Schools and after-school clubs need a small robot car kit that pupils of 12 and over build, program and drive on a desk. It must follow a line, stop for obstacles and turn on the spot. Pupils build it with screwdrivers and a small spanner, without soldering, and pick it up by whatever part comes to hand. A teacher must be able to change the battery without taking the electronics off.

It is sold from a school catalogue by a small electronics house that lays out its own circuit boards. The house can pay for tooling only on pieces up to about 90 mm across, and has no labour for hand finishing.

The car must take Uno R3 boards, a USB type B cable, the house's three-pin sensor plugs (2.54 mm pitch) and its 12 V adaptor (3.5 x 1.35 mm plug). Pupils' additions are fixed with building-block cross axles, 4.8 mm across, on an 8 mm grid. It is used indoors on clean, dry surfaces. A jammed wheel must not overheat anything.

| Item | Target or limit |
|---|---|
| Volume | 3,000 kits a year |
| Storage compartment, leads fitted | 170 x 155 mm, 150 mm high |
| Mass without payload | 0.5 kg at most |
| Payload | 0.15 kg |
| Speed on the level, loaded | 0.4 m/s at least |
| Ramp, loaded | 1 in 10 |
| Supply | 7.4 V nominal, 4 W on average |
| Running time | 1.5 h |
| Line | black, 20 mm wide |
| Obstacles seen | 5 cm to 2 m ahead |
| Hand pressing on the middle of the electronics | 50 N |
| Parts and making | 35 dollars a kit at most |

**Design reasoning**

**What the desk and the pupils ask**

Loaded, the car weighs about 0.6 kg. On the 1 in 10 ramp, with 5% rolling resistance, it needs 0.6 x 9.81 x (0.10 + 0.05) = 0.88 N at the tyres. The hardest static load is the hand: 50 N when a board is pushed home.

**Fitting everything into 170 x 155 mm**

The electronics need about 77 x 57 mm, the battery housing 77 x 59, the field for additions 54 mm of length and the ranger with its foot 26.

| Choice | Taken | Alternative | Why it loses |
|---|---|---|---|
| Layout | two decks | one deck, housings side by side | 77 + 54 + 26, plus 15 for the projecting line board, is 172 mm long; with the housings turned it is 154, which leaves 1 mm for plugs |
| Running gear | two driven wheels, castor | four driven wheels | about 74 g more: 531 g |
| Battery | two flat lithium cells, 42 g | six AA NiMH cells, about 160 g | about 575 g |
| Decks | 3 mm acrylic, laser cut | moulded | 139 mm exceeds the tooling limit |
| Gear motor | bought TT unit | own gearbox | by estimate over 5 dollars against about 1 |

The decks are 139 mm discs. The tray's rear corners reach a radius of 69.4 mm, so the disc can hardly shrink. The tallest thing between the decks is the ranger, whose top is 33.9 mm above the lower deck. Standoffs of 40 mm leave 6 mm over it.

The 40 mm tyres rise past the lower deck, which is therefore cut to 94 mm wide at the wheels. That leaves 2 mm to each tyre.

**Torque, speed and the wheel's shaft**

The ramp asks 0.88 x 0.02 / 2 = 0.009 N m of each wheel. The gear motor gives 0.025 N m continuously and 0.08 stalled. At 6 V it turns at 220 rpm free, which is 0.46 m/s on 40 mm tyres. Level rolling takes about 0.003 N m and leaves 0.44 m/s. Tyres of 35 mm would give 0.40 m/s free and miss the target under load.

With the castor swung aside, the hand and the weight put up to about 11 N on one wheel. It acts 6.8 mm outside the start of the shaft's flats, so the acetal shaft sees roughly 7 MPa.

An aluminium block, 14 x 23.5 x 5 mm, joins each gearbox to the deck. Two M3 x 30 bolts pass through gearbox and block, and two M3 x 8 screws come down through the deck into tapped holes. The block's height sets the deck's underside at 31.75 mm above the floor.

The castor is bought. Four 9 mm standoffs bring it to height, and the line board hangs on two more of the same.

**What a 50 N hand does to acrylic**

Pressed at y = 30, the hand loads the two rear standoffs with 50 x 78.6 / 72.2 = 54 N together. The standoffs stand 58.4 mm each side of the middle. Counting only the 63 mm of top deck behind the lead slot, the stress is 27 x 58.4 / (63 x 3² / 6) = 17 MPa. The lower deck sees about 16 MPa beside the castor. Acrylic breaks near 70 MPa, so there is room for the stress to double at a screw hole.

**Seeing the line and the wall**

Five reflex sensors sit at 0, ±15 and ±44.5 mm. The 15 mm step is less than the line's width, so the middle three hand it over without a gap. The outer pair catches crossings. Between them, a line centred 25 to 34.5 mm off is seen by no sensor, and the car's program must remember the side it left on.

The sensors stand 15.5 mm above the floor. At 5 mm they would strike the ramp's foot, since their front edge is 56 mm ahead of the axle. The height costs contrast.

The ranger looks out between the decks at 57 mm above the floor. Its case stands on a three-hole building-block lug, so pupils can also mount it elsewhere.

**Power and a jammed wheel**

The pack feeds a fuse and the main switch on a power board beside it. A stalled motor draws 1.5 A. A resettable fuse in each motor pair holds 0.6 A and trips reliably only near twice that. At half voltage a jammed motor draws 0.75 A and may go on heating, so the driver board needs a stall cut-off. The charger takes 10 to 15 V through a socket in the box's rear wall.

**Leads through the middle**

All leads between the decks pass through one 22 x 13 mm slot, and those for the motors and line board drop on through a 35 x 32 mm window. None crosses a turning joint. The tray covers the slot's rear and leaves about 7.8 mm, so the 17.8 x 5.7 mm seven-way plug goes through first.

**Pieces and how they are made**

| Pieces | Material | Process | What it asks of the shape |
|---|---|---|---|
| Decks, face panel | acrylic | laser | flat, all features cut through |
| Motor blocks | aluminium 6061-T6 | sawn, milled, tapped | flat bar, holes from two directions |
| Tray, battery box and lid, ranger case and mount, hubs | ABS | injection moulding | draft, even walls, cored posts |
| Tyres | natural rubber | pressed in a mould | parting between the tread rows |
| Six boards | FR4 | etched, placed, soldered | rounded corners, standard hole patterns |
| Gear motors, castor, standoffs, spacers, pack, connectors, screws | various | bought | stock sizes |

Every moulded piece is under 90 mm. Only the ranger mount needs a slide in its tool.

**Building it, and changing the battery**

The maker solders the boards, capacitors and motor leads. The pupil hangs the motors, castor, rear feet and line board under the lower deck, then fits the ranger and the long standoffs. The leads are fed through the slot as the top deck goes on with the tray. The controller is laid on the tray's posts with a spacer over each of three holes, the shield plugs on, and three long screws clamp both boards to the tray. The driver plugs on last and is screwed to its standoff. The filled battery box slides in from behind, and the wheels are pressed on last.

To change the pack, the teacher pulls one plug, removes two screws from below and slides the box out over the screw heads of the castor and the feet. Two more screws open the lid, and a second plug inside frees the pack.

**Check against the brief**

| Target | Verdict |
|---|---|
| 3,000 a year | met by the choice of processes |
| Compartment | met: 154.5 x 139 mm, about 130 high over the leads |
| 0.5 kg | to be tested; estimate 457 g |
| Payload 0.15 kg | stands level even on the front row, 24 mm ahead of the axle; hard stops to be tested |
| 0.4 m/s | 0.44 by calculation at 6 V; to be tested on a nearly empty pack |
| 1 in 10 ramp | torque met almost three times over; grip to be tested |
| 7.4 V, 4 W | voltage met; steady driving takes 2 x 0.2 x 6 + 0.3 x 7.4 = 4.6 W, a miss unless the 5 V loads are cut or the car often stands; average power to be tested |
| 1.5 h | to be tested; 7.4 x 1.0 / 4 = 1.85 h from a new, full pack, or 1.6 h at 4.6 W |
| 20 mm line | to be tested, because of the sensor height; if contrast is too low, longer nose standoffs must lower the board |
| 5 cm to 2 m | to be tested |
| 50 N hand | decks hold; castor to be tested |
| Picking up by any part | to be tested: the shield's 32 sprung contacts and the driver's 8 are made to pull off by hand, so three 19 mm screws on 11 mm spacers clamp the shield to the tray, and a standoff with a screw at each end holds the driver; one port stands in another row to make room; the wheels hold by crush ribs alone, and need a screw if they pull off |
| Jammed wheel | open until the driver board has that cut-off, then to be tested; the fuses aren't in the model yet |
| Uno R3, USB, three-pin plugs, adaptor | met by the hole pattern and sockets drawn |
| Cross axles | 8 mm grid met; hold not shown, since the holes span 5.8 mm for 4.8 mm axles: narrow them or add bushes |
| Turning on the spot | met: each wheel has its own motor, and nothing stands in the castor's sweep |
| Battery change, tools | met |
| 35 dollars | not costed, and to be priced with tooling before release; bought gear motors, laser-cut decks and shared 9 mm standoffs serve it |

Two more trade-offs remain. The car's own functions use 16 of the controller's 20 pins, and USB shares two of the other four. Pressing on the electronics behind the castor's roller, or well to one side, tips the car onto one or both of two feet, 30 mm nylon standoffs under the lower deck's rear rim. They end 31.75 - 30 = 1.75 mm above the floor.

The car mostly leans 3 to 5 degrees before a foot touches, which carries a hand 120 mm up some 6 to 10 mm outward. A hard press on the shield's rear edge or rear corners can therefore still tip it over. Shorter feet would let it lean further. This stays open: the feet must stand further out, or the electronics further forward.

Driving up the ramp, the castor trails and the feet sink only 6 x 0.10 = 0.6 mm. Backing onto it, the castor points the other way, the ramp has risen 24 x 0.10 = 2.4 mm under the feet, and they touch first and must slide. Pressing all round with the castor turned each way, and backing onto the ramp, are to be tested. If the feet catch there, their ends must be rounded.

design.py (build123d, millimetres) builds the pieces and their assembly, and ends with product, the parts list, where each made piece names the folder of its shop programs. Its other words: bodies: what moves as one, the first standing still; joins: how the copies of a body hold; joints: a tree, each at 0 in the pose drawn; holds_by: the pair that keeps a setting, or hand, or load; stops: copies that meet at the end of a range; rolls: how it runs on the floor; cables: drawn only; order: each copy with the way it comes from, and how far; show: about six seconds of the product at work; along: threaded on before the wire is fixed; yearly: how many are made in a year; spec: the ratings, loads, sizes and flows of such a product; drives: what moves each axis; tools: tool points with their payload. Part 1 of 2:

FILE: design.py
"""Round two-deck robot car: two gear motors, a swivel castor, a line sensor, an ultrasonic ranger and a controller stack."""

import math

from build123d import *


# ---------------------------------------------------------------- sizes
DRAFT, CORE_DRAFT = 0.75, 0.55  # moulded walls; moulded holes and shafts, degrees
SHUT_OFF = 5  # sides of notches, degrees
WALL = 1.6
M3_CLEAR = 3.2
SMALL_SCREW, SMALL_PILOT = 2.2, 1.75  # tapping screw ST2.2
LARGE_SCREW, LARGE_PILOT, LARGE_BOSS = 2.9, 2.3, 5.8  # tapping screw ST2.9
PCB = 1.6
PITCH, XH_PITCH = 2.54, 2.5  # pin strips and KF2510; JST XH
PIN, PIN_HOLE, TAIL, TAG_ROOM = 0.64, 1.0, 3, 0.6

# wheels
TYRE_D, TYRE_W, TREAD_DEPTH, TREAD_BLOCKS, TREAD_GROOVE, TYRE_SHOULDER = 40, 10, 0.9, 30, 1.6, 0.5
RIM_D, RIM_WALL, RIDGE_H, RIDGE_W, TYRE_STRETCH = 31, 1.5, 0.6, 2, 0.8  # the tyre is moulded under size and stretched on
HUB_BOSS_D, HUB_BOSS_OUT, HUB_RIBS, HUB_RIB_T, HUB_RIB_END, HUB_CORE = 8.4, 1.5, 6, 1.1, 2, 3.2
SLIP, RUN, CRUSH, CRUSH_RIB = 0.1, 0.2, 0.2, 0.5  # on the diameter: play at rest, play when turning, grip of crush ribs; their width
WHEEL_X, AXLE_Y, AXLE_Z = 49, -27.5, TYRE_D / 2  # inner face of the tyres

# gear motor, the standard yellow TT unit: x runs from the axle toward the motor, z along the axle, outward
GEARBOX_H, GEARBOX_W, GEARBOX_REAR, GEARBOX_CORNER, GEARBOX_EDGE, SEAM = 22.4, 18.8, 25.8, 5, 0.4, 0.2
NECK_W, NECK_END = 17.2, 36
NOSE_TAB, NOSE_TAB_T, NOSE_TAB_HOLE = 5, 2.7, 2.6
BOLT_X, BOLT_PITCH = 20.5, 17.5  # TT bolt holes
CASE_SCREW_X, CASE_SCREW_PITCH, CASE_SCREW_L = 23.6, 9.4, 16
LUG_X, LUG_L, LUG_W, LUG_H = 30.5, 3, 3.6, 1.2
NUB_X, NUB_D, NUB_H = 12, 4.4, 2
SHAFT_D, SHAFT_FLATS, SHAFT_L, FLAT_L, SHAFT_CORE = 5.4, 3.7, 36.6, 8, 1.7  # TT output shaft
COLLAR_D, COLLAR_L, END_PLAY = 8, 13, 0.1  # the shaft's two thrust faces
MOTOR_X, MOTOR_D, MOTOR_FLATS, MOTOR_L, MOTOR_CAP, MOTOR_TAIL_D, MOTOR_TAIL_L = 26.7, 20, 15, 25, 4.5, 10, 2  # size 130 motor
TAG_PITCH, TAG_T, TAG_OUT, TAG_AT = 11.2, 0.4, 11.5, 22.5
STRAP_T, STRAP_W, STRAP_RING, STRAP_BEND, STRAP_END = 0.5, 8, 14.4, 1, 28.2
STRAP_WINDOW, STRAP_HOLE = (LUG_L + 0.4, LUG_W + 0.4), MOTOR_TAIL_D + 0.2
BLOCK_T, BLOCK_W, BLOCK_EDGE, BLOCK_X, BLOCK_SCREW_PITCH = 5, 14, 3, 25, 8
BLOCK_H = BOLT_PITCH + 2 * BLOCK_EDGE
BLOCK_TAP_DEPTH, BLOCK_DRILL_DEPTH = 6.5, 8.5
GEARBOX_X = BLOCK_X + BLOCK_T / 2 + GEARBOX_W / 2

# decks
DECK_D, DECK_T, DECK_GAP, STANDOFF_AF = 139, 3, 40, 4.7
UNDERSIDE = AXLE_Z + BLOCK_H / 2
LOWER_TOP = UNDERSIDE + DECK_T
UPPER_UNDERSIDE = LOWER_TOP + DECK_GAP
UPPER_TOP = UPPER_UNDERSIDE + DECK_T
RIM_CIRCLE, RIM_ANGLES = 126, (22, 50.5)
GRID, CROSS_SPAN, CROSS_ARM, CROSS_Y = 8, 5.8, 2.2, -3.5
CROSS_ROWS = [(2, 4), (1, 3, 5), (2, 4), (1, 3, 5), (2, 4), (1, 3), (2,)]  # grid steps to each side, row by row toward the nose
SLOT_L, SLOT_W = 22, 13
WAIST, NOTCH_Y, NOTCH_R = 94, 6.5, 4
WINDOW_W, WINDOW_L, WINDOW_Y = 35, 32, -6  # way for the leads
NOSE_Y, NOSE_PITCH, SHORT_STANDOFF = -62, 16, 9
FOOT_ANGLE, FOOT_L, FOOT_AF = 59, 30, 5.5  # rear feet, ending just above the floor; their screw heads lie within the battery box's skirt
SPARE_Y, SPARE_PITCH = -55, 24

# castor
CASTOR_Y, CASTOR_TRAIL, CASTOR_HOLES, CASTOR_PLATE = 42, 9, (26, 22), (34, 30, 1)
ROLLER_D, ROLLER_W, ROLLER_AXLE, RACE_D, RACE_H, KINGPIN, FORK_T = 16, 10, 3, 21, 2.2, 5, 1
CASTOR_TOP = UNDERSIDE - SHORT_STANDOFF

# controller tray
TRAY_L, TRAY_W, TRAY_H, TRAY_R, TRAY_Y, TRAY_POST, TRAY_POST_D = 77.2, 57.4, 17, 2.2, 30, 13, 4.4
TRAY_STEP, FOOT_R = 1.6, 0.6
TRAY_NOTCHES = [(24, TRAY_STEP), (20, 2 * TRAY_STEP)]  # width, depth
TRAY_SCREWS, TRAY_BOSS_H, TRAY_POST_CORE = (40, 28), 8, 7

# battery box
BOX_L, BOX_W, BOX_H, BOX_R, BOX_FRONT, BOX_SKIRT, BOX_FLOOR, BOX_POST_PITCH = 77, 59, 15.6, 2.8, 2, 2.6, 3.9, 66
BOX_Y, BOX_REAR_MORE = BOX_FRONT + BOX_W / 2, 4.2  # the rear corners are rounder by so much, and stay within the deck's rim
LID_T, LIP_H, LIP_T, LIP_PLAY, BOX_PILOTS_MEET = 1.4, 1.5, 1.1, 0.25, 7
PACK, PACK_X = (34.5, 54, 10.6), -11.5  # two 523450 cells with protection board and sleeve; the box leaves them 10% to swell
PAD, PAD_PITCH = (30, 6, 1.5), 46  # foam under the lid, squeezed by a quarter on the pack's ends, which don't swell
FENCE_T, FENCE_H, FENCE_L, FENCE_PITCH, BOARD_POST_END = 1, 3, 9, 22, 0.8
POWER_BOARD, POWER_X, POWER_POST, POWER_CORNER = (28, 54.6), 7.8, 2.2, 5
POWER_AT, POWER_HOLES = (POWER_X, -POWER_BOARD[1] / 2), [(3.2, 41), (24.3, 14)]
SWITCH, SWITCH_PITCH, SLIDER, KNOB_L, SWITCH_TRAVEL = (12.8, 6.7, 6.4), 4.7, 3, 6, 2.2  # size SS12D, side knob
BUTTON_W, BUTTON_H, PLUNGER_D, PLUNGER_OUT, PLUNGER_IN, BUTTON_TRAVEL = 6.1, 3.5, 3.5, 4.5, 1.5, 0.25  # tactile button 6 x 6 x 8

# ranger: x across, y up, z forward from the back of the case
RANGER_L, RANGER_H, RANGER_D, RANGER_R, RANGER_WALL, RANGER_BACK_Y, RANGER_Z = 52.8, 23.2, 16.5, 3, 1.5, -44.5, 57
RANGER_ROOM = (49.4, 19.8, 1.4)  # at the mouth: length, height, corner
LATCH_W, LATCH_BARB, LATCH_PROUD, LATCH_LAND = 6.5, 0.8, 0.4, 0.2
PANEL_T, PANEL_PLAY, PANEL_TOP = 1.5, 0.25, RANGER_D - 0.9
PANEL_POST_PITCH, PANEL_POST_D, PANEL_POST_HOLE = (9.2, 13), 2.3, 2.7  # posts through the board, under the panel's middle
RIB, PANEL_RIB_PITCH, PLUG_WINDOW = (2.4, 1.3), 11, (17.6, 7)
BEAM_W, BEAM_T, BEAM_HOLE = 7.4, 6, 4.8  # building-block beam, holes on the 8 mm grid
BEAM_RING, BEAM_WINDOW = 6.8, (3, 5.2)
BEAM_Y = -RANGER_H / 2 - BEAM_W / 2
TRANSDUCER_D, TRANSDUCER_H, TRANSDUCER_PITCH, TRANSDUCER_MOUTH, TRANSDUCER_PINS = 16, 10, 26, 12.6, 10
RANGER_BOARD, RANGER_BOARD_Z, RANGER_HOLES = (45, 18), 5.5, [(0, 6), (0, -6)]
MOUNT_L, MOUNT_D, MOUNT_SCREW_PITCH = 24, 9, 12
MOUNT_PEG_Z, MOUNT_PEG_L, WASHER_T = RANGER_Z + BEAM_Y - LOWER_TOP, BEAM_T - 0.3, 0.5  # the pegs end short, so that the washers clamp the lug

# boards
CONTROLLER, CONTROLLER_X = (74.5, 53.3), -38
UNO_HOLES, UNO_PEG = [(15.24, 50.8), (66.04, 7.62), (66.04, 35.56)], (13.97, 2.54)  # Uno R3 hole pattern
UNO_ROWS = {"power": (36.83, 2.54), "analog": (57.15, 2.54), "low": (54.61, 50.8), "high": (30.23, 50.8)}  # Uno R3 headers
SHIELD = (76, 53.3)
DRIVER, DRIVER_AT = (28.3, 22), (45, -4.3)  # on the shield
DRIVER_ROWS = {"signal": (26, 12.2), "supply": (2.7, 16), "standoff": (15, 14)}
SOCKET_H, STRIP_H, STRIP_PIN = 8.5, 2.5, 6
STACK = PCB + SOCKET_H + STRIP_H
PORT_X, PORT_PITCH = 14.5, 6.35
PORT_ROWS = [(6, (0, 1)), (22, (0, 1, 2, 3, 4, 5)), (31.2, (1, 2, 3, 4, 5, 7)), (40.6, (1, 2, 3, 4, 5, 6))]  # y, columns; they leave room for the shield's screws
KF_W, KF_BASE, KF_WALL_T, KF_WALL_H, KF_PIN_H, KF_PLUG_T, KF_PLUG_H = 5.8, 3.2, 0.9, 11.5, 10.6, 4.8, 12.8  # KF2510
KF_LOCK_AT, KF_LOCK_L, KF_LOCK_DEPTH, KF_GROOVE = 3.5, 5.5, 0.6, (1.3, 0.9)
XH_H, XH_MOUTH, XH_ROOM, XH_PLUG_L = 6.1, 9.2, 5, 7.6  # JST XH, side entry
JUMPER_L, ANGLED_H, JACK_L = 12, 4, 14.4
LINE_L, LINE_FRONT, LINE_REAR, LINE_TAB_W, LINE_TAB_REAR, LINE_SLOT = 98, -23, -3.3, 32, 4, 8.4  # from the nose standoffs
SENSOR_X, EMITTER_Y, RECEIVER_Y, SLEEVE_D, SLEEVE_H = (44.5, 15, 0, -15, -44.5), -19, -13, 4.6, 5.6
WIRE = 1.3

BOTTOM = (Align.CENTER, Align.CENTER, Align.MIN)
TOP = (Align.CENTER, Align.CENTER, Align.MAX)
FLIP = Rot(180, 0, 0)
SIDES = (1, -1)  # the robot's left, then its right


def row(count, pitch=PITCH):
    return [((k - (count - 1) / 2) * pitch, 0) for k in range(count)]


def pair(pitch, y=0):
    return [(side * pitch / 2, y) for side in SIDES]


def corners(pitches, y=0):
    return [(a * pitches[0] / 2, y + b * pitches[1] / 2) for b in SIDES for a in SIDES]


def polar(radius, degrees):
    return radius * math.cos(math.radians(degrees)), radius * math.sin(math.radians(degrees))


def lean(height, degrees=DRAFT):
    return height * math.tan(math.radians(degrees))


def cored_hole(diameter, depth):
    """Cuts a moulded hole along +z. It narrows with depth and has its diameter halfway."""
    Cone(diameter / 2 + lean(depth / 2, CORE_DRAFT), diameter / 2 - lean(depth / 2, CORE_DRAFT), depth, align=BOTTOM, mode=Mode.SUBTRACT)


def downward(spots, z):
    return [Pos(x, y, z) * FLIP for x, y in spots]


def under_driver(name):
    return DRIVER_AT[0] + DRIVER_ROWS[name][0], DRIVER_AT[1] + DRIVER_ROWS[name][1]


def rim_holes(*angles):
    return [(side * x, y) for x, y in (polar(RIM_CIRCLE / 2, a) for a in angles) for side in SIDES]


STANDOFF_AT = rim_holes(RIM_ANGLES[0], -RIM_ANGLES[1])
SPARE_RIM_AT = rim_holes(-RIM_ANGLES[0], RIM_ANGLES[1])
NOSE_AT = pair(NOSE_PITCH, NOSE_Y)
FOOT_AT = rim_holes(FOOT_ANGLE)
BLOCK_SCREW_AT = corners((2 * BLOCK_X, BLOCK_SCREW_PITCH), AXLE_Y + BOLT_X)
CASTOR_AT = corners(CASTOR_HOLES, CASTOR_Y)
BOX_SCREW_AT = pair(BOX_POST_PITCH, BOX_Y)
MOUNT_SCREW_AT = pair(MOUNT_SCREW_PITCH, RANGER_BACK_Y + MOUNT_D / 2)
TRAY_SCREW_AT = corners(TRAY_SCREWS, TRAY_Y)
BOLTS = [(BOLT_X, side * BOLT_PITCH / 2) for side in SIDES]
CASE_SCREWS = [(CASE_SCREW_X, side * CASE_SCREW_PITCH / 2) for side in SIDES]
TRAY_POSTS = [(x + CONTROLLER_X, y - CONTROLLER[1] / 2) for x, y in (*UNO_HOLES, UNO_PEG)]
PANEL_POSTS = corners(PANEL_POST_PITCH)

# ---------------------------------------------------------------- connectors and sensors on the boards
# Each kind: its pins from pin 1 on, as (x, y), (x, y, hole), or (x, y, slot along x, slot along y).
PINS = {
    "USB socket": [(15, -1.25), (15, 1.25), (13, 1.25), (13, -1.25), (10.3, 6, 2.3), (10.3, -6, 2.3)],  # USB type B: VBUS, D-, D+, GND, shell
    "Barrel jack": [(13.7, 0, 1, 3), (7.7, 0, 1, 3), (10.7, -4.7, 3, 1)],  # DC-005: centre pin, sleeve, switch
    "Charging socket": [(8.3, 0, 1, 2), (4.5, 0, 1, 2)],
    "Power socket": row(8), "Analog socket": row(6), "Digital socket 8": row(8), "Digital socket 10": row(10),
    "Driver socket 6": row(6), "Driver socket 2": row(2),
    "Pin strip 2": row(2), "Pin strip 4": row(4), "Pin strip 6": row(6), "Pin strip 8": row(8), "Pin strip 10": row(10),
    "Double header": [(x, side * PITCH / 2) for x, _ in row(3) for side in (-1, 1)],
    "Port 2": row(2), "Port 3": row(3), "Port 7": row(7),
    "Angled strip": row(8), "Angled port": row(4),
    "XH socket 2": row(2, XH_PITCH), "XH socket 3": row(3, XH_PITCH), "XH socket 6": row(6, XH_PITCH),
    "Reset button": [(-3.25, 2.25), (3.25, 2.25), (-3.25, -2.25), (3.25, -2.25)],
    "Switch case": [(x, y, 1.6) for x, y in row(3, SWITCH_PITCH)],
    "Emitter": row(2), "Receiver": row(2),
    "Transducer": row(2, TRANSDUCER_PINS),
}
ON, UNDER = False, True
PORTS = [(PORT_X + k * PORT_PITCH, y) for y, columns in PORT_ROWS for k in columns]
# Each board: reference -> kind, x, y, turn, side.
FITTED = {
    "Controller board": {
        "J1": ("USB socket", -6.2, 38.1, 0, ON), "J2": ("Barrel jack", -1.6, 7.9, 0, ON),
        "J3": ("Power socket", *UNO_ROWS["power"], 0, ON), "J4": ("Analog socket", *UNO_ROWS["analog"], 0, ON),
        "J5": ("Digital socket 8", *UNO_ROWS["low"], 180, ON), "J6": ("Digital socket 10", *UNO_ROWS["high"], 180, ON),
        "J7": ("Double header", 21.4, 4.1, 0, ON), "J8": ("Double header", 71.4, 12.5, 90, ON)},
    "Shield board": {
        "J1": ("Pin strip 8", *UNO_ROWS["power"], 0, UNDER), "J2": ("Pin strip 6", *UNO_ROWS["analog"], 0, UNDER),
        "J3": ("Pin strip 8", *UNO_ROWS["low"], 180, UNDER), "J4": ("Pin strip 10", *UNO_ROWS["high"], 180, UNDER),
        "J5": ("Driver socket 6", *under_driver("signal"), 90, ON),
        "J6": ("Driver socket 2", *under_driver("supply"), 90, ON),
        "J7": ("Port 7", 5.6, 23, -90, ON),  # its 5 V pin keeps clear of the USB socket's shell below
        "J8": ("Port 2", 69.5, 22.6, 180, ON), "J9": ("Pin strip 4", 60, 21, 0, ON),
        "J10": ("Port 3", 40.9, 8.4, -90, ON), "J11": ("Port 3", 6.5, 49.3, 0, ON),
        **{f"J{12 + k}": ("Port 3", x, y, -90, ON) for k, (x, y) in enumerate(PORTS)},
        "SW1": ("Reset button", 30.9, 10.3, 0, ON)},
    "Driver board": {
        "J1": ("Pin strip 6", *DRIVER_ROWS["signal"], 90, UNDER), "J2": ("Pin strip 2", *DRIVER_ROWS["supply"], 90, UNDER),
        "J3": ("XH socket 2", 4.6, 2.8, 180, UNDER), "J4": ("XH socket 2", 13, 2.8, 180, UNDER)},
    "Line board": {
        "J1": ("Angled strip", -28.3, -6, 0, ON), "J2": ("Angled port", 33.2, -10.3, 0, ON),
        **{f"D{1 + k}": ("Emitter", x, EMITTER_Y, 0, UNDER) for k, x in enumerate(SENSOR_X)},
        **{f"Q{1 + k}": ("Receiver", x, RECEIVER_Y, 90, UNDER) for k, x in enumerate(SENSOR_X)}},
    "Ranger board": {
        "LS1": ("Transducer", -TRANSDUCER_PITCH / 2, 0, 90, ON), "MK1": ("Transducer", TRANSDUCER_PITCH / 2, 0, 90, ON),
        "J1": ("Port 3", -4.1, 0, 0, UNDER), "J2": ("Port 3", 4.1, 0, 0, UNDER)},
    "Power board": {
        "J1": ("XH socket 3", 5.5, 29, 0, ON), "J2": ("XH socket 6", 17.5, XH_MOUTH - 2.1, 0, ON),  # J2's mouth is flush with the box's front
        "J3": ("Charging socket", 20, POWER_BOARD[1] + 1.5, -90, ON), "SW1": ("Switch case", 7.4, POWER_BOARD[1] - 4.3, 0, ON)},
}


def seat(board, reference):
    """Where a fitted part stands, in its board's coordinates."""
    _, x, y, turn, under = FITTED[board][reference]
    return Pos(x, y, 0 if under else PCB) * Rot(0, 0, turn) * Rot(180 * under, 0, 0)


def hole_size(pin):
    """A pin's hole along x and along y."""
    size = pin[2:] or (PIN_HOLE,)
    return size[0], size[-1]


def pin_holes(board, reference):
    """A fitted part's holes in its board, as (x, y, size along x, size along y)."""
    kind, _, _, turn, _ = FITTED[board][reference]
    spots = [((seat(board, reference) * Pos(*pin[:2])).position, hole_size(pin)) for pin in PINS[kind]]
    return [(spot.X, spot.Y, *(size[::-1] if turn % 180 else size)) for spot, size in spots]


# ---------------------------------------------------------------- decks
def cross_hole():
    with BuildSketch() as cross:
        RectangleRounded(CROSS_SPAN, CROSS_ARM, 0.5)
        RectangleRounded(CROSS_ARM, CROSS_SPAN, 0.5)
        fillet(cross.vertices().sort_by_distance((0, 0, 0))[:4], 0.8)
    return cross.sketch


def make_top_deck():
    with BuildPart() as deck:
        with BuildSketch():
            Circle(DECK_D / 2)
            SlotOverall(SLOT_L, SLOT_W, mode=Mode.SUBTRACT)
            with Locations(*STANDOFF_AT, *SPARE_RIM_AT, *TRAY_SCREW_AT):
                Circle(M3_CLEAR / 2, mode=Mode.SUBTRACT)
            with Locations([(side * step * GRID, CROSS_Y - k * GRID) for k, steps in enumerate(CROSS_ROWS) for step in steps for side in SIDES]):
                add(cross_hole(), mode=Mode.SUBTRACT)
        extrude(amount=DECK_T)
    return deck.part


def make_lower_deck():
    with BuildPart() as deck:
        with BuildSketch() as plan:
            Circle(DECK_D / 2)
            with Locations(pair(WAIST + DECK_D, NOTCH_Y)):
                Rectangle(DECK_D, DECK_D, align=(Align.CENTER, Align.MAX), mode=Mode.SUBTRACT)
            fillet([v for v in plan.vertices() if v.Y < NOTCH_Y + 0.1 and abs(v.X) > WAIST / 2 - 0.1], NOTCH_R)
            with Locations((0, WINDOW_Y)):
                RectangleRounded(WINDOW_W, WINDOW_L, NOTCH_R, mode=Mode.SUBTRACT)
            with Locations(*STANDOFF_AT, *NOSE_AT, *pair(SPARE_PITCH, SPARE_Y), *BLOCK_SCREW_AT):
                Circle(M3_CLEAR / 2, mode=Mode.SUBTRACT)
            with Locations(*CASTOR_AT, *FOOT_AT, *BOX_SCREW_AT, *MOUNT_SCREW_AT):
                Circle(M3_CLEAR / 2, mode=Mode.SUBTRACT)
        extrude(amount=DECK_T)
    return deck.part


def make_motor_block():
    """x along the motor, y up, z through the thickness; the face at +y bears on the deck."""
    with BuildPart() as block:
        Box(BLOCK_W, BLOCK_H, BLOCK_T)
        with Locations((0, BOLT_PITCH / 2), (0, -BOLT_PITCH / 2)):
            Hole(M3_CLEAR / 2)
        with Locations(Plane.XZ.offset(-BLOCK_H / 2)), Locations(pair(BLOCK_SCREW_PITCH)):
            Cylinder(3 / 2, BLOCK_TAP_DEPTH, align=BOTTOM, mode=Mode.SUBTRACT)  # M3
            Cylinder(2.5 / 2, BLOCK_DRILL_DEPTH, align=BOTTOM, mode=Mode.SUBTRACT)
    return block.part


# ---------------------------------------------------------------- gear motor, bought whole
def motor_section():
    with BuildSketch() as section:
        Circle(MOTOR_D / 2)
        Rectangle(MOTOR_D + 1, MOTOR_FLATS, mode=Mode.INTERSECT)
    return section.sketch


def gearbox_shell():
    """The outside of one shell, from the seam up."""
    front = -GEARBOX_H / 2
    with BuildPart() as neck:
        with BuildSketch():
            with Locations((CASE_SCREW_X, 0)):
                Rectangle(NECK_END - CASE_SCREW_X, 2 * GEARBOX_H, align=(Align.MIN, Align.CENTER))
        extrude(amount=NECK_W / 2, taper=DRAFT)
        Cylinder(GEARBOX_H / 2 - SEAM, 2 * NECK_END + 2, rotation=(0, 90, 0), mode=Mode.INTERSECT)
    with BuildPart() as shell:
        with BuildSketch() as plan:
            with Locations((front, 0)):
                Rectangle(GEARBOX_REAR - front, GEARBOX_H, align=(Align.MIN, Align.CENTER))
            fillet(plan.vertices().group_by(Axis.X)[0], GEARBOX_CORNER)
        extrude(amount=GEARBOX_W / 2, taper=DRAFT)
        fillet(shell.edges().group_by(Axis.Z)[-1], GEARBOX_EDGE)
        chamfer(shell.edges().group_by(Axis.Z)[0], SEAM / 2)
        add(neck.part)
        with BuildSketch():
            with Locations((front - NOSE_TAB / 2 + 0.5, 0)):
                RectangleRounded(NOSE_TAB + 1, NOSE_TAB, 0.5)
        extrude(amount=NOSE_TAB_T / 2)
        with BuildSketch(Plane.XZ):  # the strap's lug, with its ramp toward the motor
            Polygon((LUG_X, NECK_W / 2), (LUG_X + LUG_L, NECK_W / 2), (LUG_X + 0.8, NECK_W / 2 + LUG_H), (LUG_X, NECK_W / 2 + LUG_H), align=None)
        extrude(amount=LUG_W / 2, both=True)
    return shell.part


def make_gearbox():
    with BuildPart() as gearbox:
        add(gearbox_shell())
        mirror(about=Plane.XY)
        with Locations((NUB_X, 0, GEARBOX_W / 2)):
            Cylinder(NUB_D / 2, NUB_H, align=BOTTOM)
        fillet(gearbox.edges().group_by(Axis.Z)[-1], 0.5)
        with BuildSketch(Plane.YZ.offset(MOTOR_X)):
            add(motor_section())
        extrude(amount=MOTOR_L, mode=Mode.SUBTRACT)
        Hole((SHAFT_D + RUN) / 2)
        Cylinder((COLLAR_D + RUN) / 2, COLLAR_L + 2 * END_PLAY, mode=Mode.SUBTRACT)
        with Locations(BOLTS):
            Hole(M3_CLEAR / 2)
        with Locations([(x, y, GEARBOX_W / 2) for x, y in CASE_SCREWS]):
            Cylinder(SMALL_SCREW / 2, CASE_SCREW_L + 1, align=TOP, mode=Mode.SUBTRACT)
        with Locations((-GEARBOX_H / 2 - NOSE_TAB / 2, 0)):
            Hole(NOSE_TAB_HOLE / 2)
    return gearbox.part


def shaft_end_section(less=0):
    """The TT shaft's end, with its two flats."""
    with BuildSketch() as section:
        Circle((SHAFT_D - less) / 2)
        Rectangle(2 * SHAFT_D, SHAFT_FLATS - less, mode=Mode.INTERSECT)
    return section.sketch


def make_output_shaft():
    with BuildPart() as shaft:
        with BuildSketch():
            add(shaft_end_section())
        extrude(amount=SHAFT_L / 2, both=True)
        chamfer(shaft.edges().group_by(Axis.Z)[0] + shaft.edges().group_by(Axis.Z)[-1], 0.3)
        Cylinder(SHAFT_D / 2, SHAFT_L - 2 * FLAT_L)
        Cylinder(COLLAR_D / 2, COLLAR_L)
        with Locations((0, 0, -SHAFT_L / 2), Pos(0, 0, SHAFT_L / 2) * FLIP):
            Cylinder(SHAFT_CORE / 2, FLAT_L, align=BOTTOM, mode=Mode.SUBTRACT)
    return shaft.part


def make_motor():
    """Can, brush cap and tags; the front face is z = 0."""
    with BuildPart() as motor:
        with BuildSketch():
            add(motor_section())
        extrude(amount=-MOTOR_L)
        fillet(motor.edges().group_by(Axis.Z)[0], 1)
        with BuildSketch(Plane.XY.offset(MOTOR_CAP - MOTOR_L)):  # the cap's seam
            Rectangle(MOTOR_D + 1, MOTOR_D + 1)
            RectangleRounded(MOTOR_D - 0.6, MOTOR_FLATS - 0.6, 6.5, mode=Mode.SUBTRACT)
        extrude(amount=0.3, mode=Mode.SUBTRACT)
        with Locations((0, 0, -MOTOR_L)):
            Cylinder(MOTOR_TAIL_D / 2, MOTOR_TAIL_L, align=TOP)
        with Locations([(x, TAG_OUT / 2, -TAG_AT) for x, _ in pair(TAG_PITCH)]):
            Box(TAG_T, TAG_OUT, 2)
    return motor.part


def make_capacitor():
    with BuildPart() as capacitor:
        Cylinder(2.2, 1.8, rotation=(90, 0, 0))
        fillet(capacitor.edges().filter_by(GeomType.CIRCLE), 0.7)
        Cylinder(0.25, TAG_PITCH - TAG_T, rotation=(0, 90, 0))
    return capacitor.part


def make_motor_strap():
    """In the gearbox's coordinates: round the back of the motor, a window on each lug."""
    back = MOTOR_X + MOTOR_L
    with BuildPart() as strap:
        with BuildSketch(Plane.XZ):
            with Locations((back + STRAP_T, 0)):
                RectangleRounded(2 * back, NECK_W + 2 * STRAP_T, STRAP_BEND + STRAP_T, align=(Align.MAX, Align.CENTER))
            with Locations((back, 0)):
                RectangleRounded(3 * back, NECK_W, STRAP_BEND, align=(Align.MAX, Align.CENTER), mode=Mode.SUBTRACT)
            with Locations((STRAP_END, 0)):
                Rectangle(3 * back, 2 * NECK_W, align=(Align.MAX, Align.CENTER), mode=Mode.SUBTRACT)
        extrude(amount=STRAP_W / 2, both=True)
        with Locations(Plane.YZ.offset(back)):
            Cylinder(STRAP_RING / 2, STRAP_T, align=BOTTOM)
            Cylinder(STRAP_HOLE / 2, STRAP_T, align=BOTTOM, mode=Mode.SUBTRACT)
        with Locations((LUG_X, 0)):
            Box(*STRAP_WINDOW, 2 * NECK_W, align=(Align.MIN, Align.CENTER, Align.CENTER), mode=Mode.SUBTRACT)
    return strap.part


# ---------------------------------------------------------------- wheels and castor
def rim_line(less=0):
    """The rim's outside from its inner end to its outer, as (r, z); the ridge keeps the tyre on."""
    r, low, high = RIM_D / 2 - less, (TYRE_W - RIDGE_W) / 2, (TYRE_W + RIDGE_W) / 2
    end, flank = r - lean(low, 2 * DRAFT), r + RIDGE_H - lean(RIDGE_W / 2, SHUT_OFF)
    return [(end, 0), (r, low), (flank, low + 0.4), (r + RIDGE_H, TYRE_W / 2), (flank, high - 0.4), (r, high), (end, TYRE_W)]


def hub_socket(length):
    """Takes the TT shaft's end at z = 0, and widens downward: the flats drive, and a crush rib on each of its four sides keeps the wheel on."""
    def drafted(less):
        with BuildPart() as taper:
            for depth in (length, 0):
                with BuildSketch(Plane.XY.offset(-depth)):
                    add(shaft_end_section(less - 2 * lean(depth, CORE_DRAFT)))
            loft(ruled=True)
        return taper.part

    with BuildPart() as socket:
        add(drafted(-SLIP))
        with PolarLocations(0, 2, angular_range=180):
            Box(2 * SHAFT_D, CRUSH_RIB, length, align=TOP, mode=Mode.SUBTRACT)
        add(drafted(CRUSH))
    return socket.part


def make_hub():
    """z runs outward from the tyre's inner face."""
    disc, inside = TYRE_W - RIM_WALL, RIM_D / 2 - RIM_WALL
    shaft_end = GEARBOX_X + SHAFT_L / 2 - WHEEL_X
    with BuildPart() as hub:
        with BuildSketch(Plane.XZ):
            Polygon(*rim_line(), (0, TYRE_W), (0, -HUB_BOSS_OUT), (HUB_BOSS_D / 2, -HUB_BOSS_OUT), (HUB_BOSS_D / 2 + lean(disc + HUB_BOSS_OUT), disc),
                    (inside - lean(disc), disc), (inside, 0), align=None)
        revolve(axis=Axis.Z)
        with BuildPart(mode=Mode.PRIVATE) as rib:
            with BuildSketch(Plane.YZ.offset(HUB_BOSS_D / 2 - 0.5)):
                root = HUB_RIB_T / 2 + lean(disc - HUB_RIB_END)
                Polygon((-HUB_RIB_T / 2, HUB_RIB_END), (HUB_RIB_T / 2, HUB_RIB_END), (root, disc), (-root, disc), align=None)
            extrude(amount=inside - HUB_BOSS_D / 2 + 1)
        with PolarLocations(0, HUB_RIBS):
            add(rib.part)
        add(Pos(0, 0, shaft_end) * hub_socket(shaft_end + HUB_BOSS_OUT), mode=Mode.SUBTRACT)
        with Locations((0, 0, shaft_end)):
            Cylinder(HUB_CORE / 2, disc - shaft_end, align=BOTTOM, mode=Mode.SUBTRACT)
        with Locations((0, 0, -HUB_BOSS_OUT)):
            Cone(SHAFT_D / 2 + 0.4, SHAFT_FLATS / 2 - 0.2, 0.8, align=BOTTOM, mode=Mode.SUBTRACT)
    return hub.part


def make_tyre():
    r, step = TYRE_D / 2, 360 / TREAD_BLOCKS
    with BuildPart() as tyre:
        with BuildSketch(Plane.XZ):
            Polygon(*rim_line(TYRE_STRETCH / 2), (r - TYRE_SHOULDER, TYRE_W), (r, TYRE_W - TYRE_SHOULDER), (r, TYRE_SHOULDER), (r - TYRE_SHOULDER, 0), align=None)
        revolve(axis=Axis.Z)
        for k in range(2):  # two rows of blocks, half a pitch apart
            with BuildSketch(Plane.XY.offset(k * TYRE_W / 2)):
                with PolarLocations(r, TREAD_BLOCKS, start_angle=k * step / 2):
                    Rectangle(2 * TREAD_DEPTH, TREAD_GROOVE)
            extrude(amount=TYRE_W / 2, mode=Mode.SUBTRACT)
    return tyre.part


def make_castor_plate():
    """The castor's pieces stand on the floor, with the swivel on the z axis."""
    race = CASTOR_TOP - CASTOR_PLATE[2]
    with BuildPart() as plate:
        with BuildSketch(Plane.XY.offset(race)):
            RectangleRounded(*CASTOR_PLATE[:2], 4)
            with Locations(corners(CASTOR_HOLES)):
                Circle(3.4 / 2, mode=Mode.SUBTRACT)
        extrude(amount=CASTOR_PLATE[2])
        with Locations((0, 0, race)):  # ball race
            Cone(RACE_D / 2 - 1.5, RACE_D / 2, RACE_H, align=TOP)
            Cylinder(KINGPIN / 2, RACE_H + FORK_T + 0.1, align=TOP)
        with Locations((0, 0, race - RACE_H - FORK_T - 0.1)):
            Cylinder(KINGPIN / 2 + 1.5, 1, align=TOP)
        with Locations((0, 0, CASTOR_TOP)):
            Cone(RACE_D / 2 - 3.5, RACE_D / 2 - 2, RACE_H, align=TOP, mode=Mode.SUBTRACT)
    return plate.part


def make_castor_fork():
    top = CASTOR_TOP - CASTOR_PLATE[2] - RACE_H
    span, axle_z = ROLLER_W / 2 + 0.3, ROLLER_D / 2
    with BuildPart() as fork:
        with Locations((0, 0, top)):
            Cylinder(RACE_D / 2, FORK_T, align=TOP)
        for side in SIDES:
            with BuildSketch(Plane.YZ.offset(side * span)) as leg:
                Polygon((-7.5, top), (CASTOR_TRAIL - 3, axle_z - 3.5), (CASTOR_TRAIL + 4.5, axle_z - 3.5), (7.5, top), align=None)
                fillet(leg.vertices().group_by(Axis.Y)[0], 2.5)
            extrude(amount=FORK_T, dir=(side, 0, 0))
        with Locations((0, CASTOR_TRAIL, axle_z)):
            Cylinder(ROLLER_AXLE / 2, 2 * span, rotation=(0, 90, 0))
        with Locations([(side * (span + FORK_T + 0.4), CASTOR_TRAIL, axle_z) for side in SIDES]):
            Cylinder(ROLLER_AXLE / 2 + 1, 0.8, rotation=(0, 90, 0))
        with Locations((0, 0, top)):
            Cylinder(KINGPIN / 2 + 0.05, FORK_T, align=TOP, mode=Mode.SUBTRACT)
    return fork.part


def make_castor_roller():
    with BuildPart() as roller:
        Cylinder(ROLLER_D / 2, ROLLER_W)
        fillet(roller.edges().filter_by(GeomType.CIRCLE), 2.5)
        Hole(ROLLER_AXLE / 2 + 0.1)
    return roller.part


# ---------------------------------------------------------------- housings
def rounded(length, width, radius, rear_more=0):
    """A rounded rectangle; its corners at +y may have more radius."""
    with BuildSketch() as outline:
        Rectangle(length, width)
        fillet(outline.vertices().group_by(Axis.Y)[-1], radius + rear_more)
        fillet(outline.vertices().group_by(Axis.Y)[0], radius)
    return outline.sketch


def tub(length, width, radius, high, low=0, rear_more=0):
    """A rounded block that narrows downward by the draft."""
    with BuildPart() as block:
        for z, inset in ((low, lean(high - low)), (high, 0)):
            with BuildSketch(Plane.XY.offset(z)):
                add(rounded(length - 2 * inset, width - 2 * inset, radius - inset, rear_more))
        loft(ruled=True)
    return block.part


def notch(width, low, high, reach):
    """A cut from the rim down to low, running along y to each side."""
    flare = lean(high - low, SHUT_OFF)
    with BuildPart() as cut:
        with BuildSketch(Plane.XZ):
            Polygon((-width / 2, low), (width / 2, low), (width / 2 + flare, high), (-width / 2 - flare, high), align=None)
        extrude(amount=reach, both=True)
    return cut.part


def tray_notches():
    """Both long walls are stepped down in the middle; one end wall lies under the jack and the USB socket, the other a step under the rim."""
    ends = [Pos(side * (TRAY_L / 2 + 40 - WALL - 0.5), 0) * Rot(0, 0, 90) * notch(TRAY_W - 2 * WALL + 0.2, low, TRAY_H, 40) for side, low in ((-1, TRAY_POST), (1, TRAY_H - TRAY_STEP))]
    return [*ends, *(notch(width, TRAY_H - depth, TRAY_H, TRAY_W) for width, depth in TRAY_NOTCHES)]


def make_tray():
    with BuildPart() as tray:
        add(tub(TRAY_L, TRAY_W, TRAY_R, TRAY_H))
        fillet(tray.edges().group_by(Axis.Z)[0], FOOT_R)
        add(tub(TRAY_L - 2 * WALL, TRAY_W - 2 * WALL, TRAY_R - WALL + 0.2, TRAY_H, WALL), mode=Mode.SUBTRACT)
        with Locations(TRAY_POSTS):
            Cone(TRAY_POST_D / 2 + lean(TRAY_POST), TRAY_POST_D / 2, TRAY_POST, align=BOTTOM)
        for x, y in (TRAY_POSTS[0], TRAY_POSTS[3]):  # the two posts beside the long walls are joined to them
            with BuildSketch(Plane.XY.offset(WALL)):
                with Locations((x, y + math.copysign(1.9, y))):
                    Rectangle(TRAY_POST_D - 0.4, 3)
            extrude(amount=TRAY_POST - WALL, taper=DRAFT)
        with Locations(downward(TRAY_POSTS[:3], TRAY_POST)):
            cored_hole(SMALL_PILOT, TRAY_POST - TRAY_POST_CORE)
        with Locations(TRAY_POSTS):
            Cone(1.3, 1.2, TRAY_POST_CORE, align=BOTTOM, mode=Mode.SUBTRACT)
        with Locations((*TRAY_POSTS[3], TRAY_POST)):
            Cone(1.1, 0.9, PCB, align=BOTTOM)
        with Locations(corners(TRAY_SCREWS)):
            Cone(LARGE_BOSS / 2, LARGE_BOSS / 2 - lean(TRAY_BOSS_H), TRAY_BOSS_H, align=BOTTOM)
            cored_hole(LARGE_PILOT, TRAY_BOSS_H)
        add(tray_notches(), mode=Mode.SUBTRACT)
    return tray.part


def box_notches():
    """Ways through the walls for the outlet socket, the switch, and the charging socket with the lamps beside it."""
    board_top, x = BOX_FLOOR + POWER_POST + PCB, {reference: POWER_X + part[1] for reference, part in FITTED["Power board"].items()}
    ways = [(x["J2"], -1, 18, board_top - 0.3), (x["SW1"], 1, SLIDER + SWITCH_TRAVEL + 2, board_top + 0.8), (x["J3"] - 1.3, 1, 9.6, board_top - 0.3)]
    return [Pos(middle, side * (BOX_W / 2 + 17.5)) * notch(width, low, BOX_H, 20) for middle, side, width, low in ways]


def make_battery_box():
    inner = (BOX_L - 2 * WALL, BOX_W - 2 * WALL, BOX_R - WALL)
    post, posts = LARGE_BOSS / 2 - 0.2, [(POWER_AT[0] + x, POWER_AT[1] + y) for x, y in POWER_HOLES]
    with BuildPart() as box:
        add(tub(BOX_L, BOX_W, BOX_R, BOX_H, 0, BOX_REAR_MORE))
        fillet(box.edges().group_by(Axis.Z)[0], FOOT_R)
        add(tub(*inner, BOX_H, BOX_FLOOR, BOX_REAR_MORE), mode=Mode.SUBTRACT)
        with BuildSketch():  # the skirt hides the screw heads of the castor and the feet
            add(rounded(inner[0] - 0.4, inner[1] - 0.4, inner[2], BOX_REAR_MORE))
        extrude(amount=BOX_SKIRT, taper=DRAFT, mode=Mode.SUBTRACT)
        with Locations([(x, y, BOX_SKIRT) for x, y in pair(BOX_POST_PITCH)]):
            Cone(post - lean(BOX_SKIRT), post, BOX_SKIRT, align=TOP)
            Cone(post, post - lean(BOX_H - BOX_SKIRT), BOX_H - BOX_SKIRT, align=BOTTOM)
        with BuildSketch(Plane.XY.offset(BOX_FLOOR)):  # a rib ties each post to the end wall
            with Locations(pair(BOX_L - 2 * WALL - 1.4)):
                Rectangle(*RIB)
        extrude(amount=BOX_H - LIP_H - BOX_FLOOR, taper=CORE_DRAFT)
        with Locations(pair(BOX_POST_PITCH)):  # one screw from the deck, one from the lid
            cored_hole(LARGE_PILOT, BOX_PILOTS_MEET)
        with Locations(downward(pair(BOX_POST_PITCH), BOX_H)):
            cored_hole(LARGE_PILOT, BOX_H - BOX_PILOTS_MEET)
        with Locations(downward(posts, BOX_FLOOR + POWER_POST)):
            Cylinder(TRAY_POST_D / 2, POWER_POST + BOX_FLOOR - BOARD_POST_END, align=BOTTOM)
            cored_hole(SMALL_PILOT, POWER_POST + BOX_FLOOR - BOARD_POST_END)
        with BuildSketch(Plane.XY.offset(BOX_FLOOR)):  # fences beside the pack; the walls keep its ends
            with Locations([(PACK_X + x, y) for x, y in corners((PACK[0] + FENCE_T + 0.5, FENCE_PITCH))]):
                Rectangle(FENCE_T, FENCE_L)
        extrude(amount=FENCE_H)
        add(box_notches(), mode=Mode.SUBTRACT)
    return box.part


def make_battery_lid():
    """z = 0 lies on the box's rim."""
    lip = (BOX_L - 2 * (WALL + LIP_PLAY), BOX_W - 2 * (WALL + LIP_PLAY))
    with BuildPart() as lid:
        with BuildSketch():
            add(rounded(BOX_L, BOX_W, BOX_R, BOX_REAR_MORE))
        extrude(amount=LID_T, taper=DRAFT)
        fillet(lid.edges().group_by(Axis.Z)[-1], 0.6)
        with BuildSketch():
            add(rounded(*lip, 1.5, BOX_REAR_MORE))
            add(rounded(lip[0] - 2 * LIP_T, lip[1] - 2 * LIP_T, 0.4, BOX_REAR_MORE), mode=Mode.SUBTRACT)
            Rectangle(BOX_L, 2 * LARGE_BOSS, mode=Mode.SUBTRACT)
            with Locations((PACK_X, 0)):  # no lip over the pack
                Rectangle(PACK[0] + 2, BOX_W, mode=Mode.SUBTRACT)
        extrude(amount=-LIP_H)
        with Locations(pair(BOX_POST_PITCH)):
            Hole(M3_CLEAR / 2)
    return lid.part


def make_battery_pack():
    with BuildPart() as pack:
        Box(*PACK, align=BOTTOM)
        fillet(pack.edges().filter_by(Axis.Y), 1.5)
    return pack.part


def make_pack_pad():
    with BuildPart() as pad:
        Box(*PAD, align=TOP)
    return pad.part


def latch_windows():
    """The steel that forms the latches' undersides passes through the back wall."""
    edge = RANGER_ROOM[1] / 2
    with BuildPart() as windows:
        for side in SIDES:
            with BuildSketch():
                with Locations((0, side * (edge - 0.6))):
                    Rectangle(LATCH_W + 1.4, 1.2 + 2 * lean(PANEL_TOP))
            with BuildSketch(Plane.XY.offset(PANEL_TOP)):
                with Locations((0, side * (edge - 0.4))):
                    Rectangle(LATCH_W, 0.8)
            loft(ruled=True)
    return windows.part


def make_ranger_case():
    edge, seat_h = RANGER_ROOM[1] / 2, PANEL_TOP - PANEL_T - PANEL_PLAY - RANGER_WALL
    with BuildPart() as case:
        with BuildSketch():
            RectangleRounded(RANGER_L, RANGER_H, RANGER_R)
        extrude(amount=RANGER_D, taper=DRAFT)
        add(tub(*RANGER_ROOM, RANGER_D, RANGER_WALL), mode=Mode.SUBTRACT)
        with BuildSketch():
            with Locations((0, BEAM_Y)):
                SlotCenterToCenter(2 * GRID, BEAM_W)
            with Locations((0, BEAM_Y + BEAM_W / 4 + 0.3)):
                Rectangle(2 * GRID + BEAM_W - 1.5, BEAM_W / 2 + 0.6)
        extrude(amount=BEAM_T, taper=DRAFT)
        with Locations([(x, BEAM_Y) for x, _ in row(3, GRID)]):
            cored_hole(BEAM_HOLE, BEAM_T)
        with BuildSketch(Plane.XY.offset(BEAM_T)):  # windows between the beam's three rings
            with Locations(pair(GRID, BEAM_Y)):
                Rectangle(*BEAM_WINDOW)
            with Locations([(x, BEAM_Y) for x, _ in row(3, GRID)]):
                Circle(BEAM_RING / 2, mode=Mode.SUBTRACT)
        extrude(amount=-BEAM_T, taper=CORE_DRAFT, mode=Mode.SUBTRACT)
        with Locations(downward(RANGER_HOLES, RANGER_BOARD_Z)):
            Cone(TRAY_POST_D / 2 - lean(RANGER_BOARD_Z), TRAY_POST_D / 2, RANGER_BOARD_Z, align=BOTTOM)
            cored_hole(SMALL_PILOT, RANGER_BOARD_Z)
        with Locations([(x, y, RANGER_WALL) for x, y in PANEL_POSTS]):  # posts carry the face panel's middle, clear of the walls that spring
            Cone(PANEL_POST_D / 2, PANEL_POST_D / 2 - lean(seat_h, CORE_DRAFT), seat_h, align=BOTTOM)
        chamfer(case.edges().filter_by(GeomType.CIRCLE).filter_by_position(Axis.Z, seat_h, PANEL_TOP), 0.3)
        with BuildSketch(Plane.XY.offset(RANGER_WALL)):  # ribs carry its ends
            with Locations(corners((RANGER_ROOM[0] - 1, PANEL_RIB_PITCH))):
                Rectangle(*RIB)
        extrude(amount=seat_h, taper=CORE_DRAFT)
        with BuildSketch(Plane.YZ):  # latches; their ramps open wider than the room, so that the panel's edge always lands on them
            top = RANGER_D + LATCH_PROUD
            latch = (edge - LATCH_BARB, PANEL_TOP), (edge + 1, PANEL_TOP), (edge + 0.9, top), (edge + 0.1, top), (edge - LATCH_BARB, PANEL_TOP + LATCH_LAND)
            for side in SIDES:
                Polygon(*[(side * y, z) for y, z in latch][::side], align=None)
        extrude(amount=LATCH_W / 2 - 0.1, both=True)
        add(latch_windows(), mode=Mode.SUBTRACT)
        with BuildSketch():  # way in for the two plugs
            RectangleRounded(*PLUG_WINDOW, 0.5)
        extrude(amount=RANGER_WALL, mode=Mode.SUBTRACT)
    return case.part


def make_face_panel():
    with BuildPart() as panel:
        with BuildSketch():
            RectangleRounded(RANGER_ROOM[0] - 2 * PANEL_PLAY, RANGER_ROOM[1] - 2 * PANEL_PLAY, RANGER_ROOM[2])
            with Locations(pair(TRANSDUCER_PITCH)):
                Circle(TRANSDUCER_D / 2 + PANEL_PLAY, mode=Mode.SUBTRACT)
        extrude(amount=PANEL_T)
    return panel.part


def make_ranger_mount():
    """Stands on the lower deck behind the lug; its front face is y = 0."""
    height, root = MOUNT_PEG_Z + BEAM_W / 2, (BEAM_HOLE - RUN) / 2 + lean(BEAM_T / 2, CORE_DRAFT)
    with BuildPart() as mount:
        with BuildSketch(Plane.YZ):
            Polygon((0, 0), (MOUNT_D, 0), (MOUNT_D - lean(height), height), (0, height), align=None)
        extrude(amount=MOUNT_L / 2, both=True)
        draft(mount.faces().filter_by(Axis.X), Plane.XY, DRAFT)
        with BuildSketch():
            with Locations((0, MOUNT_D / 2)):
                Rectangle(MOUNT_L - 2 * WALL, MOUNT_D - 2 * WALL)
            with Locations(pair(MOUNT_SCREW_PITCH, MOUNT_D / 2)):
                Rectangle(LARGE_BOSS - 0.6, MOUNT_D, mode=Mode.SUBTRACT)
        extrude(amount=height - WALL, taper=DRAFT, mode=Mode.SUBTRACT)
        with Locations(pair(MOUNT_SCREW_PITCH, MOUNT_D / 2)):
            cored_hole(LARGE_PILOT, height)
        with Locations(Plane.XZ), Locations(pair(2 * GRID, MOUNT_PEG_Z)):
            Cone(root, root - lean(MOUNT_PEG_L, CORE_DRAFT), MOUNT_PEG_L, align=BOTTOM)
        chamfer(mount.edges().group_by(Axis.Y)[0], 0.4)
        with Locations(Plane.XZ), Locations(downward(pair(2 * GRID, MOUNT_PEG_Z), MOUNT_PEG_L)):
            cored_hole(SMALL_PILOT, MOUNT_PEG_L + 1)
    return mount.part


# ---------------------------------------------------------------- bare boards
def plate_outline(size, centred=False):
    with BuildSketch() as outline:
        RectangleRounded(*size, 1.5, align=Align.CENTER if centred else Align.MIN)
    return outline.sketch


def line_outline():
    with BuildSketch() as outline:
        with Locations((0, LINE_FRONT)):
            Rectangle(LINE_L, LINE_REAR - LINE_FRONT, align=(Align.CENTER, Align.MIN))
            Rectangle(LINE_TAB_W, LINE_TAB_REAR - LINE_FRONT, align=(Align.CENTER, Align.MIN))
        fillet(outline.vertices(), 1.5)
        SlotOverall(LINE_SLOT, M3_CLEAR, mode=Mode.SUBTRACT)
    return outline.sketch


def power_outline():
    with BuildSketch() as outline:
        Rectangle(*POWER_BOARD, align=Align.MIN)
        *others, rear = outline.vertices().sort_by_distance((0, 0, 0))
        fillet(others, 1.5)
        fillet(outline.vertices().sort_by_distance(rear)[0], POWER_CORNER)
        with Locations((BOX_POST_PITCH / 2 - POWER_AT[0] + LARGE_BOSS, -POWER_AT[1])):  # clears the lid's post
            SlotCenterToCenter(2 * LARGE_BOSS, LARGE_BOSS + 0.8, mode=Mode.SUBTRACT)
    return outline.sketch


OUTLINES = {"Controller board": plate_outline(CONTROLLER), "Shield board": plate_outline(SHIELD), "Driver board": plate_outline(DRIVER),
            "Line board": line_outline(), "Ranger board": plate_outline(RANGER_BOARD, True), "Power board": power_outline()}
SCREW_HOLES = {"Controller board": ([*UNO_HOLES, UNO_PEG], 2.5), "Shield board": (UNO_HOLES, 2.5), "Driver board": ([DRIVER_ROWS["standoff"]], M3_CLEAR), "Line board": (pair(NOSE_PITCH), M3_CLEAR), "Ranger board": (RANGER_HOLES, 2.5), "Power board": (POWER_HOLES, 2.5)}
POST_HOLES = {"Ranger board": (PANEL_POSTS, PANEL_POST_HOLE), "Shield board": ([under_driver("standoff")], M3_CLEAR)}


def bare_board(name):
    holes = [(x, y, d, d) for plain in (SCREW_HOLES, POST_HOLES) for spots, d in [plain.get(name, ([], 0))] for x, y in spots]
    holes += [hole for reference in FITTED[name] for hole in pin_holes(name, reference)]
    with BuildPart() as board:
        with BuildSketch():
            add(OUTLINES[name])
            for size in {hole[2:] for hole in holes}:
                with Locations([hole[:2] for hole in holes if hole[2:] == size]):
                    if size[0] == size[1]:
                        Circle(size[0] / 2, mode=Mode.SUBTRACT)
                    else:
                        SlotOverall(max(size), min(size), rotation=90 * (size[1] > size[0]), mode=Mode.SUBTRACT)
        extrude(amount=PCB)
    return board.part


def make_controller_board():
    return bare_board("Controller board")


def make_shield_board():
    return bare_board("Shield board")


def make_driver_board():
    return bare_board("Driver board")


def make_line_board():
    return bare_board("Line board")


def make_ranger_board():
    return bare_board("Ranger board")


def make_power_board():
    return bare_board("Power board")

# ---------------------------------------------------------------- bought connectors and sensors; z = 0 lies on the board
def legs(pins, top=0.5):
    with BuildPart() as set_of:
        for pin in pins:
            section = (PIN, PIN) if len(pin) == 2 else (0.6 * pin[2],) * 2 if len(pin) == 3 else [size - TAG_ROOM for size in pin[2:]]
            with Locations((*pin[:2], -TAIL)):
                Box(*section, TAIL + top, align=BOTTOM)
    return set_of.part


def make_usb_socket():
    """USB type B; the mouth is at x = 0."""
    with BuildPart() as socket:
        Box(16.3, 12, 10.7, align=(Align.MIN, Align.CENTER, Align.MIN))
        fillet(socket.edges().filter_by(Axis.X).group_by(Axis.Z)[-1], 0.6)
        with BuildSketch(Plane.YZ):
            with Locations((0, 5.6)):
                Polygon((-4.2, -3.9), (4.2, -3.9), (4.2, 2.3), (2.6, 3.9), (-2.6, 3.9), (-4.2, 2.3), align=None)
                Rectangle(5.6, 3.2, mode=Mode.SUBTRACT)
        extrude(amount=8.5, mode=Mode.SUBTRACT)
        add(legs(PINS["USB socket"]))
    return socket.part


def make_barrel_jack():
    """For a 5.5 x 2.1 plug; the mouth is at x = 0."""
    with BuildPart() as jack:
        Box(3.5, 9, 10.8, align=(Align.MIN, Align.CENTER, Align.MIN))
        Box(JACK_L, 8.8, 6.3, align=(Align.MIN, Align.CENTER, Align.MIN))
        with Locations(Plane.YZ), Locations((0, 6.3)):
            Cylinder(4.2, JACK_L, align=BOTTOM)
            Cylinder(6.3 / 2, 9.5, align=BOTTOM, mode=Mode.SUBTRACT)
        with Locations(Plane.YZ.offset(1.5)), Locations((0, 6.3)):
            Cylinder(2 / 2, 9, align=BOTTOM)
        with Locations(PINS["Barrel jack"][2][:2]):
            Box(2.4, 0.8, 4.5, align=BOTTOM)
        add(legs(PINS["Barrel jack"]))
    return jack.part


def make_charging_socket():
    """For a 3.5 x 1.35 plug; the mouth is at x = 0."""
    with BuildPart() as socket:
        Box(9.5, 6, 5.6, align=(Align.MIN, Align.CENTER, Align.MIN))
        with Locations(Plane.YZ), Locations((0, 3)):
            Cylinder(3.8 / 2, 8, align=BOTTOM, mode=Mode.SUBTRACT)
        with Locations(Plane.YZ.offset(1)), Locations((0, 3)):
            Cylinder(1.3 / 2, 8, align=BOTTOM)
        add(legs(PINS["Charging socket"]))
    return socket.part


def make_socket_strip(count):
    with BuildPart() as strip:
        Box(count * PITCH, PITCH, SOCKET_H, align=BOTTOM)
        with Locations([(x, y, SOCKET_H) for x, y in row(count)]):
            Box(PIN - 0.02, PIN - 0.02, STRIP_PIN + 0.5, align=TOP, mode=Mode.SUBTRACT)
            Cone(PIN / 2, 0.8, 0.6, align=TOP, mode=Mode.SUBTRACT)
        add(legs(row(count)))
    return strip.part


def spacer_strip(pins):
    """The plastic of a pin strip, nicked between the pins."""
    with BuildPart() as strip:
        with BuildSketch():
            with Locations(pins):
                Rectangle(PITCH, PITCH - 0.8)
                Rectangle(PITCH - 0.6, PITCH)
        extrude(amount=STRIP_H)
    return strip.part


def make_pin_strip(pins):
    with BuildPart() as strip:
        add(spacer_strip(pins))
        add(legs(pins, STRIP_H + STRIP_PIN))
    return strip.part


def make_angled_strip():
    pins = PINS["Angled strip"]
    with BuildPart() as strip:
        add(spacer_strip(pins))
        add(legs(pins, ANGLED_H + PIN / 2))
        with Locations([(x, 0, ANGLED_H) for x, _ in pins]):
            Box(PIN, PITCH / 2 + 0.5 + STRIP_PIN, PIN, align=(Align.CENTER, Align.MIN, Align.CENTER))
    return strip.part


def port_body(count):
    """KF2510 base with its locking wall on the -y side."""
    with BuildPart() as body:
        Box(count * PITCH, KF_W, KF_BASE, align=BOTTOM)
        with BuildSketch(Plane.YZ):
            inner = KF_WALL_T - KF_W / 2
            Polygon((-KF_W / 2, 0), (inner, 0), (inner, KF_WALL_H - 1.5), (inner - 0.5, KF_WALL_H), (-KF_W / 2, KF_WALL_H), align=None)
        extrude(amount=((count - 1) * PITCH + PIN) / 2, both=True)
    return body.part


def make_port(count):
    with BuildPart() as port:
        add(port_body(count))
        add(legs(row(count), KF_PIN_H))
    return port.part


def make_angled_port():
    pins = PINS["Angled port"]
    with BuildPart() as port:
        with Locations(Pos(0, 1.6, KF_W / 2) * Rot(90, 0, 0) * Rot(0, 180, 0)):
            add(port_body(len(pins)))
        with Locations([(x, 1.6, 0) for x, _ in pins]):  # a groove behind each pin
            Box(*KF_GROOVE, KF_W - 0.8, align=(Align.CENTER, Align.MIN, Align.MIN), mode=Mode.SUBTRACT)
        add(legs(pins, KF_W / 2 + PIN / 2))
        with Locations([(x, 0, KF_W / 2) for x, _ in pins]):
            Box(PIN, 1.6 + KF_PIN_H, PIN, align=(Align.CENTER, Align.MIN, Align.CENTER))
    return port.part


def make_plug(count):
    """KF2510 housing; its two ribs straddle the port's wall, so it goes on one way only."""
    near = KF_WALL_T - KF_W / 2 + 0.05
    with BuildPart() as plug:
        with Locations((0, near)):
            Box(count * PITCH, KF_PLUG_T, KF_PLUG_H, align=(Align.CENTER, Align.MIN, Align.MIN))
        with Locations(pair(count * PITCH - 0.8, near)):
            Box(0.8, KF_WALL_T, 7, align=(Align.CENTER, Align.MAX, Align.MIN))
        with BuildSketch(Plane.YZ):  # the hollow behind the locking ridge
            Polygon((near, KF_LOCK_AT), (near + KF_LOCK_DEPTH, KF_LOCK_AT + KF_LOCK_DEPTH), (near + KF_LOCK_DEPTH, KF_LOCK_AT + KF_LOCK_L), (near, KF_LOCK_AT + KF_LOCK_L), align=None)
        extrude(amount=count * PITCH / 2 - 1.2, both=True, mode=Mode.SUBTRACT)
        with Locations(row(count)):
            Box(PIN - 0.02, PIN - 0.02, KF_PIN_H - KF_BASE + 0.5, align=BOTTOM, mode=Mode.SUBTRACT)
        with Locations([(x, 0.3, KF_PLUG_H) for x, _ in row(count)]):
            Box(1.9, 3, 3, align=TOP, mode=Mode.SUBTRACT)
    return plug.part


def make_jumper_plug(count):
    with BuildPart() as plug:
        Box(count * PITCH - 0.1, PITCH - 0.1, JUMPER_L, align=BOTTOM)
        with Locations(row(count)):
            Box(PIN - 0.02, PIN - 0.02, KF_PIN_H - KF_BASE + 0.5, align=BOTTOM, mode=Mode.SUBTRACT)
        with Locations([(x, 0, JUMPER_L) for x, _ in row(count)]):
            Box(1.7, 1.7, 3, align=TOP, mode=Mode.SUBTRACT)
        with Locations([(x, -PITCH / 2, 5.5) for x, _ in row(count)]):  # windows of the contacts' barbs
            Box(1.2, 0.8, 1.6, mode=Mode.SUBTRACT)
    return plug.part


def make_xh_socket(count):
    """The mouth looks toward -y."""
    width, pins = count * XH_PITCH + 2.5, row(count, XH_PITCH)
    with BuildPart() as socket:
        with Locations((0, -XH_MOUTH)):
            Box(width, 7, XH_H, align=(Align.CENTER, Align.MIN, Align.MIN))
        with Locations((0, -XH_MOUTH, XH_H / 2)):
            Box(width - 1.6, XH_ROOM, XH_H - 1.8, align=(Align.CENTER, Align.MIN, Align.CENTER), mode=Mode.SUBTRACT)
        with Locations(pair(width - 0.8, 7 - XH_MOUTH)):
            Box(0.8, 4.5, 3.5, align=(Align.CENTER, Align.MIN, Align.MIN))
        add(legs(pins, XH_H / 2 + PIN / 2))
        with Locations([(x, 0, XH_H / 2) for x, _ in pins]):
            Box(PIN, XH_MOUTH - 1.2, PIN, align=(Align.CENTER, Align.MAX, Align.CENTER))
    return socket.part


def make_xh_plug(count):
    """z runs from its nose toward the wires."""
    pins = row(count, XH_PITCH)
    with BuildPart() as plug:
        Box(count * XH_PITCH + 0.8, XH_H - 1.9, XH_PLUG_L, align=BOTTOM)
        with Locations((0, 0.5, XH_PLUG_L)):
            Box(count * XH_PITCH + 2.3, XH_H - 0.9, 0.8, align=TOP)
        with Locations(pins):
            Box(PIN - 0.02, PIN - 0.02, XH_ROOM - 0.8, align=BOTTOM, mode=Mode.SUBTRACT)
        with Locations([(x, 0, XH_PLUG_L) for x, _ in pins]):
            Box(1.9, 2.4, 2.5, align=TOP, mode=Mode.SUBTRACT)
    return plug.part
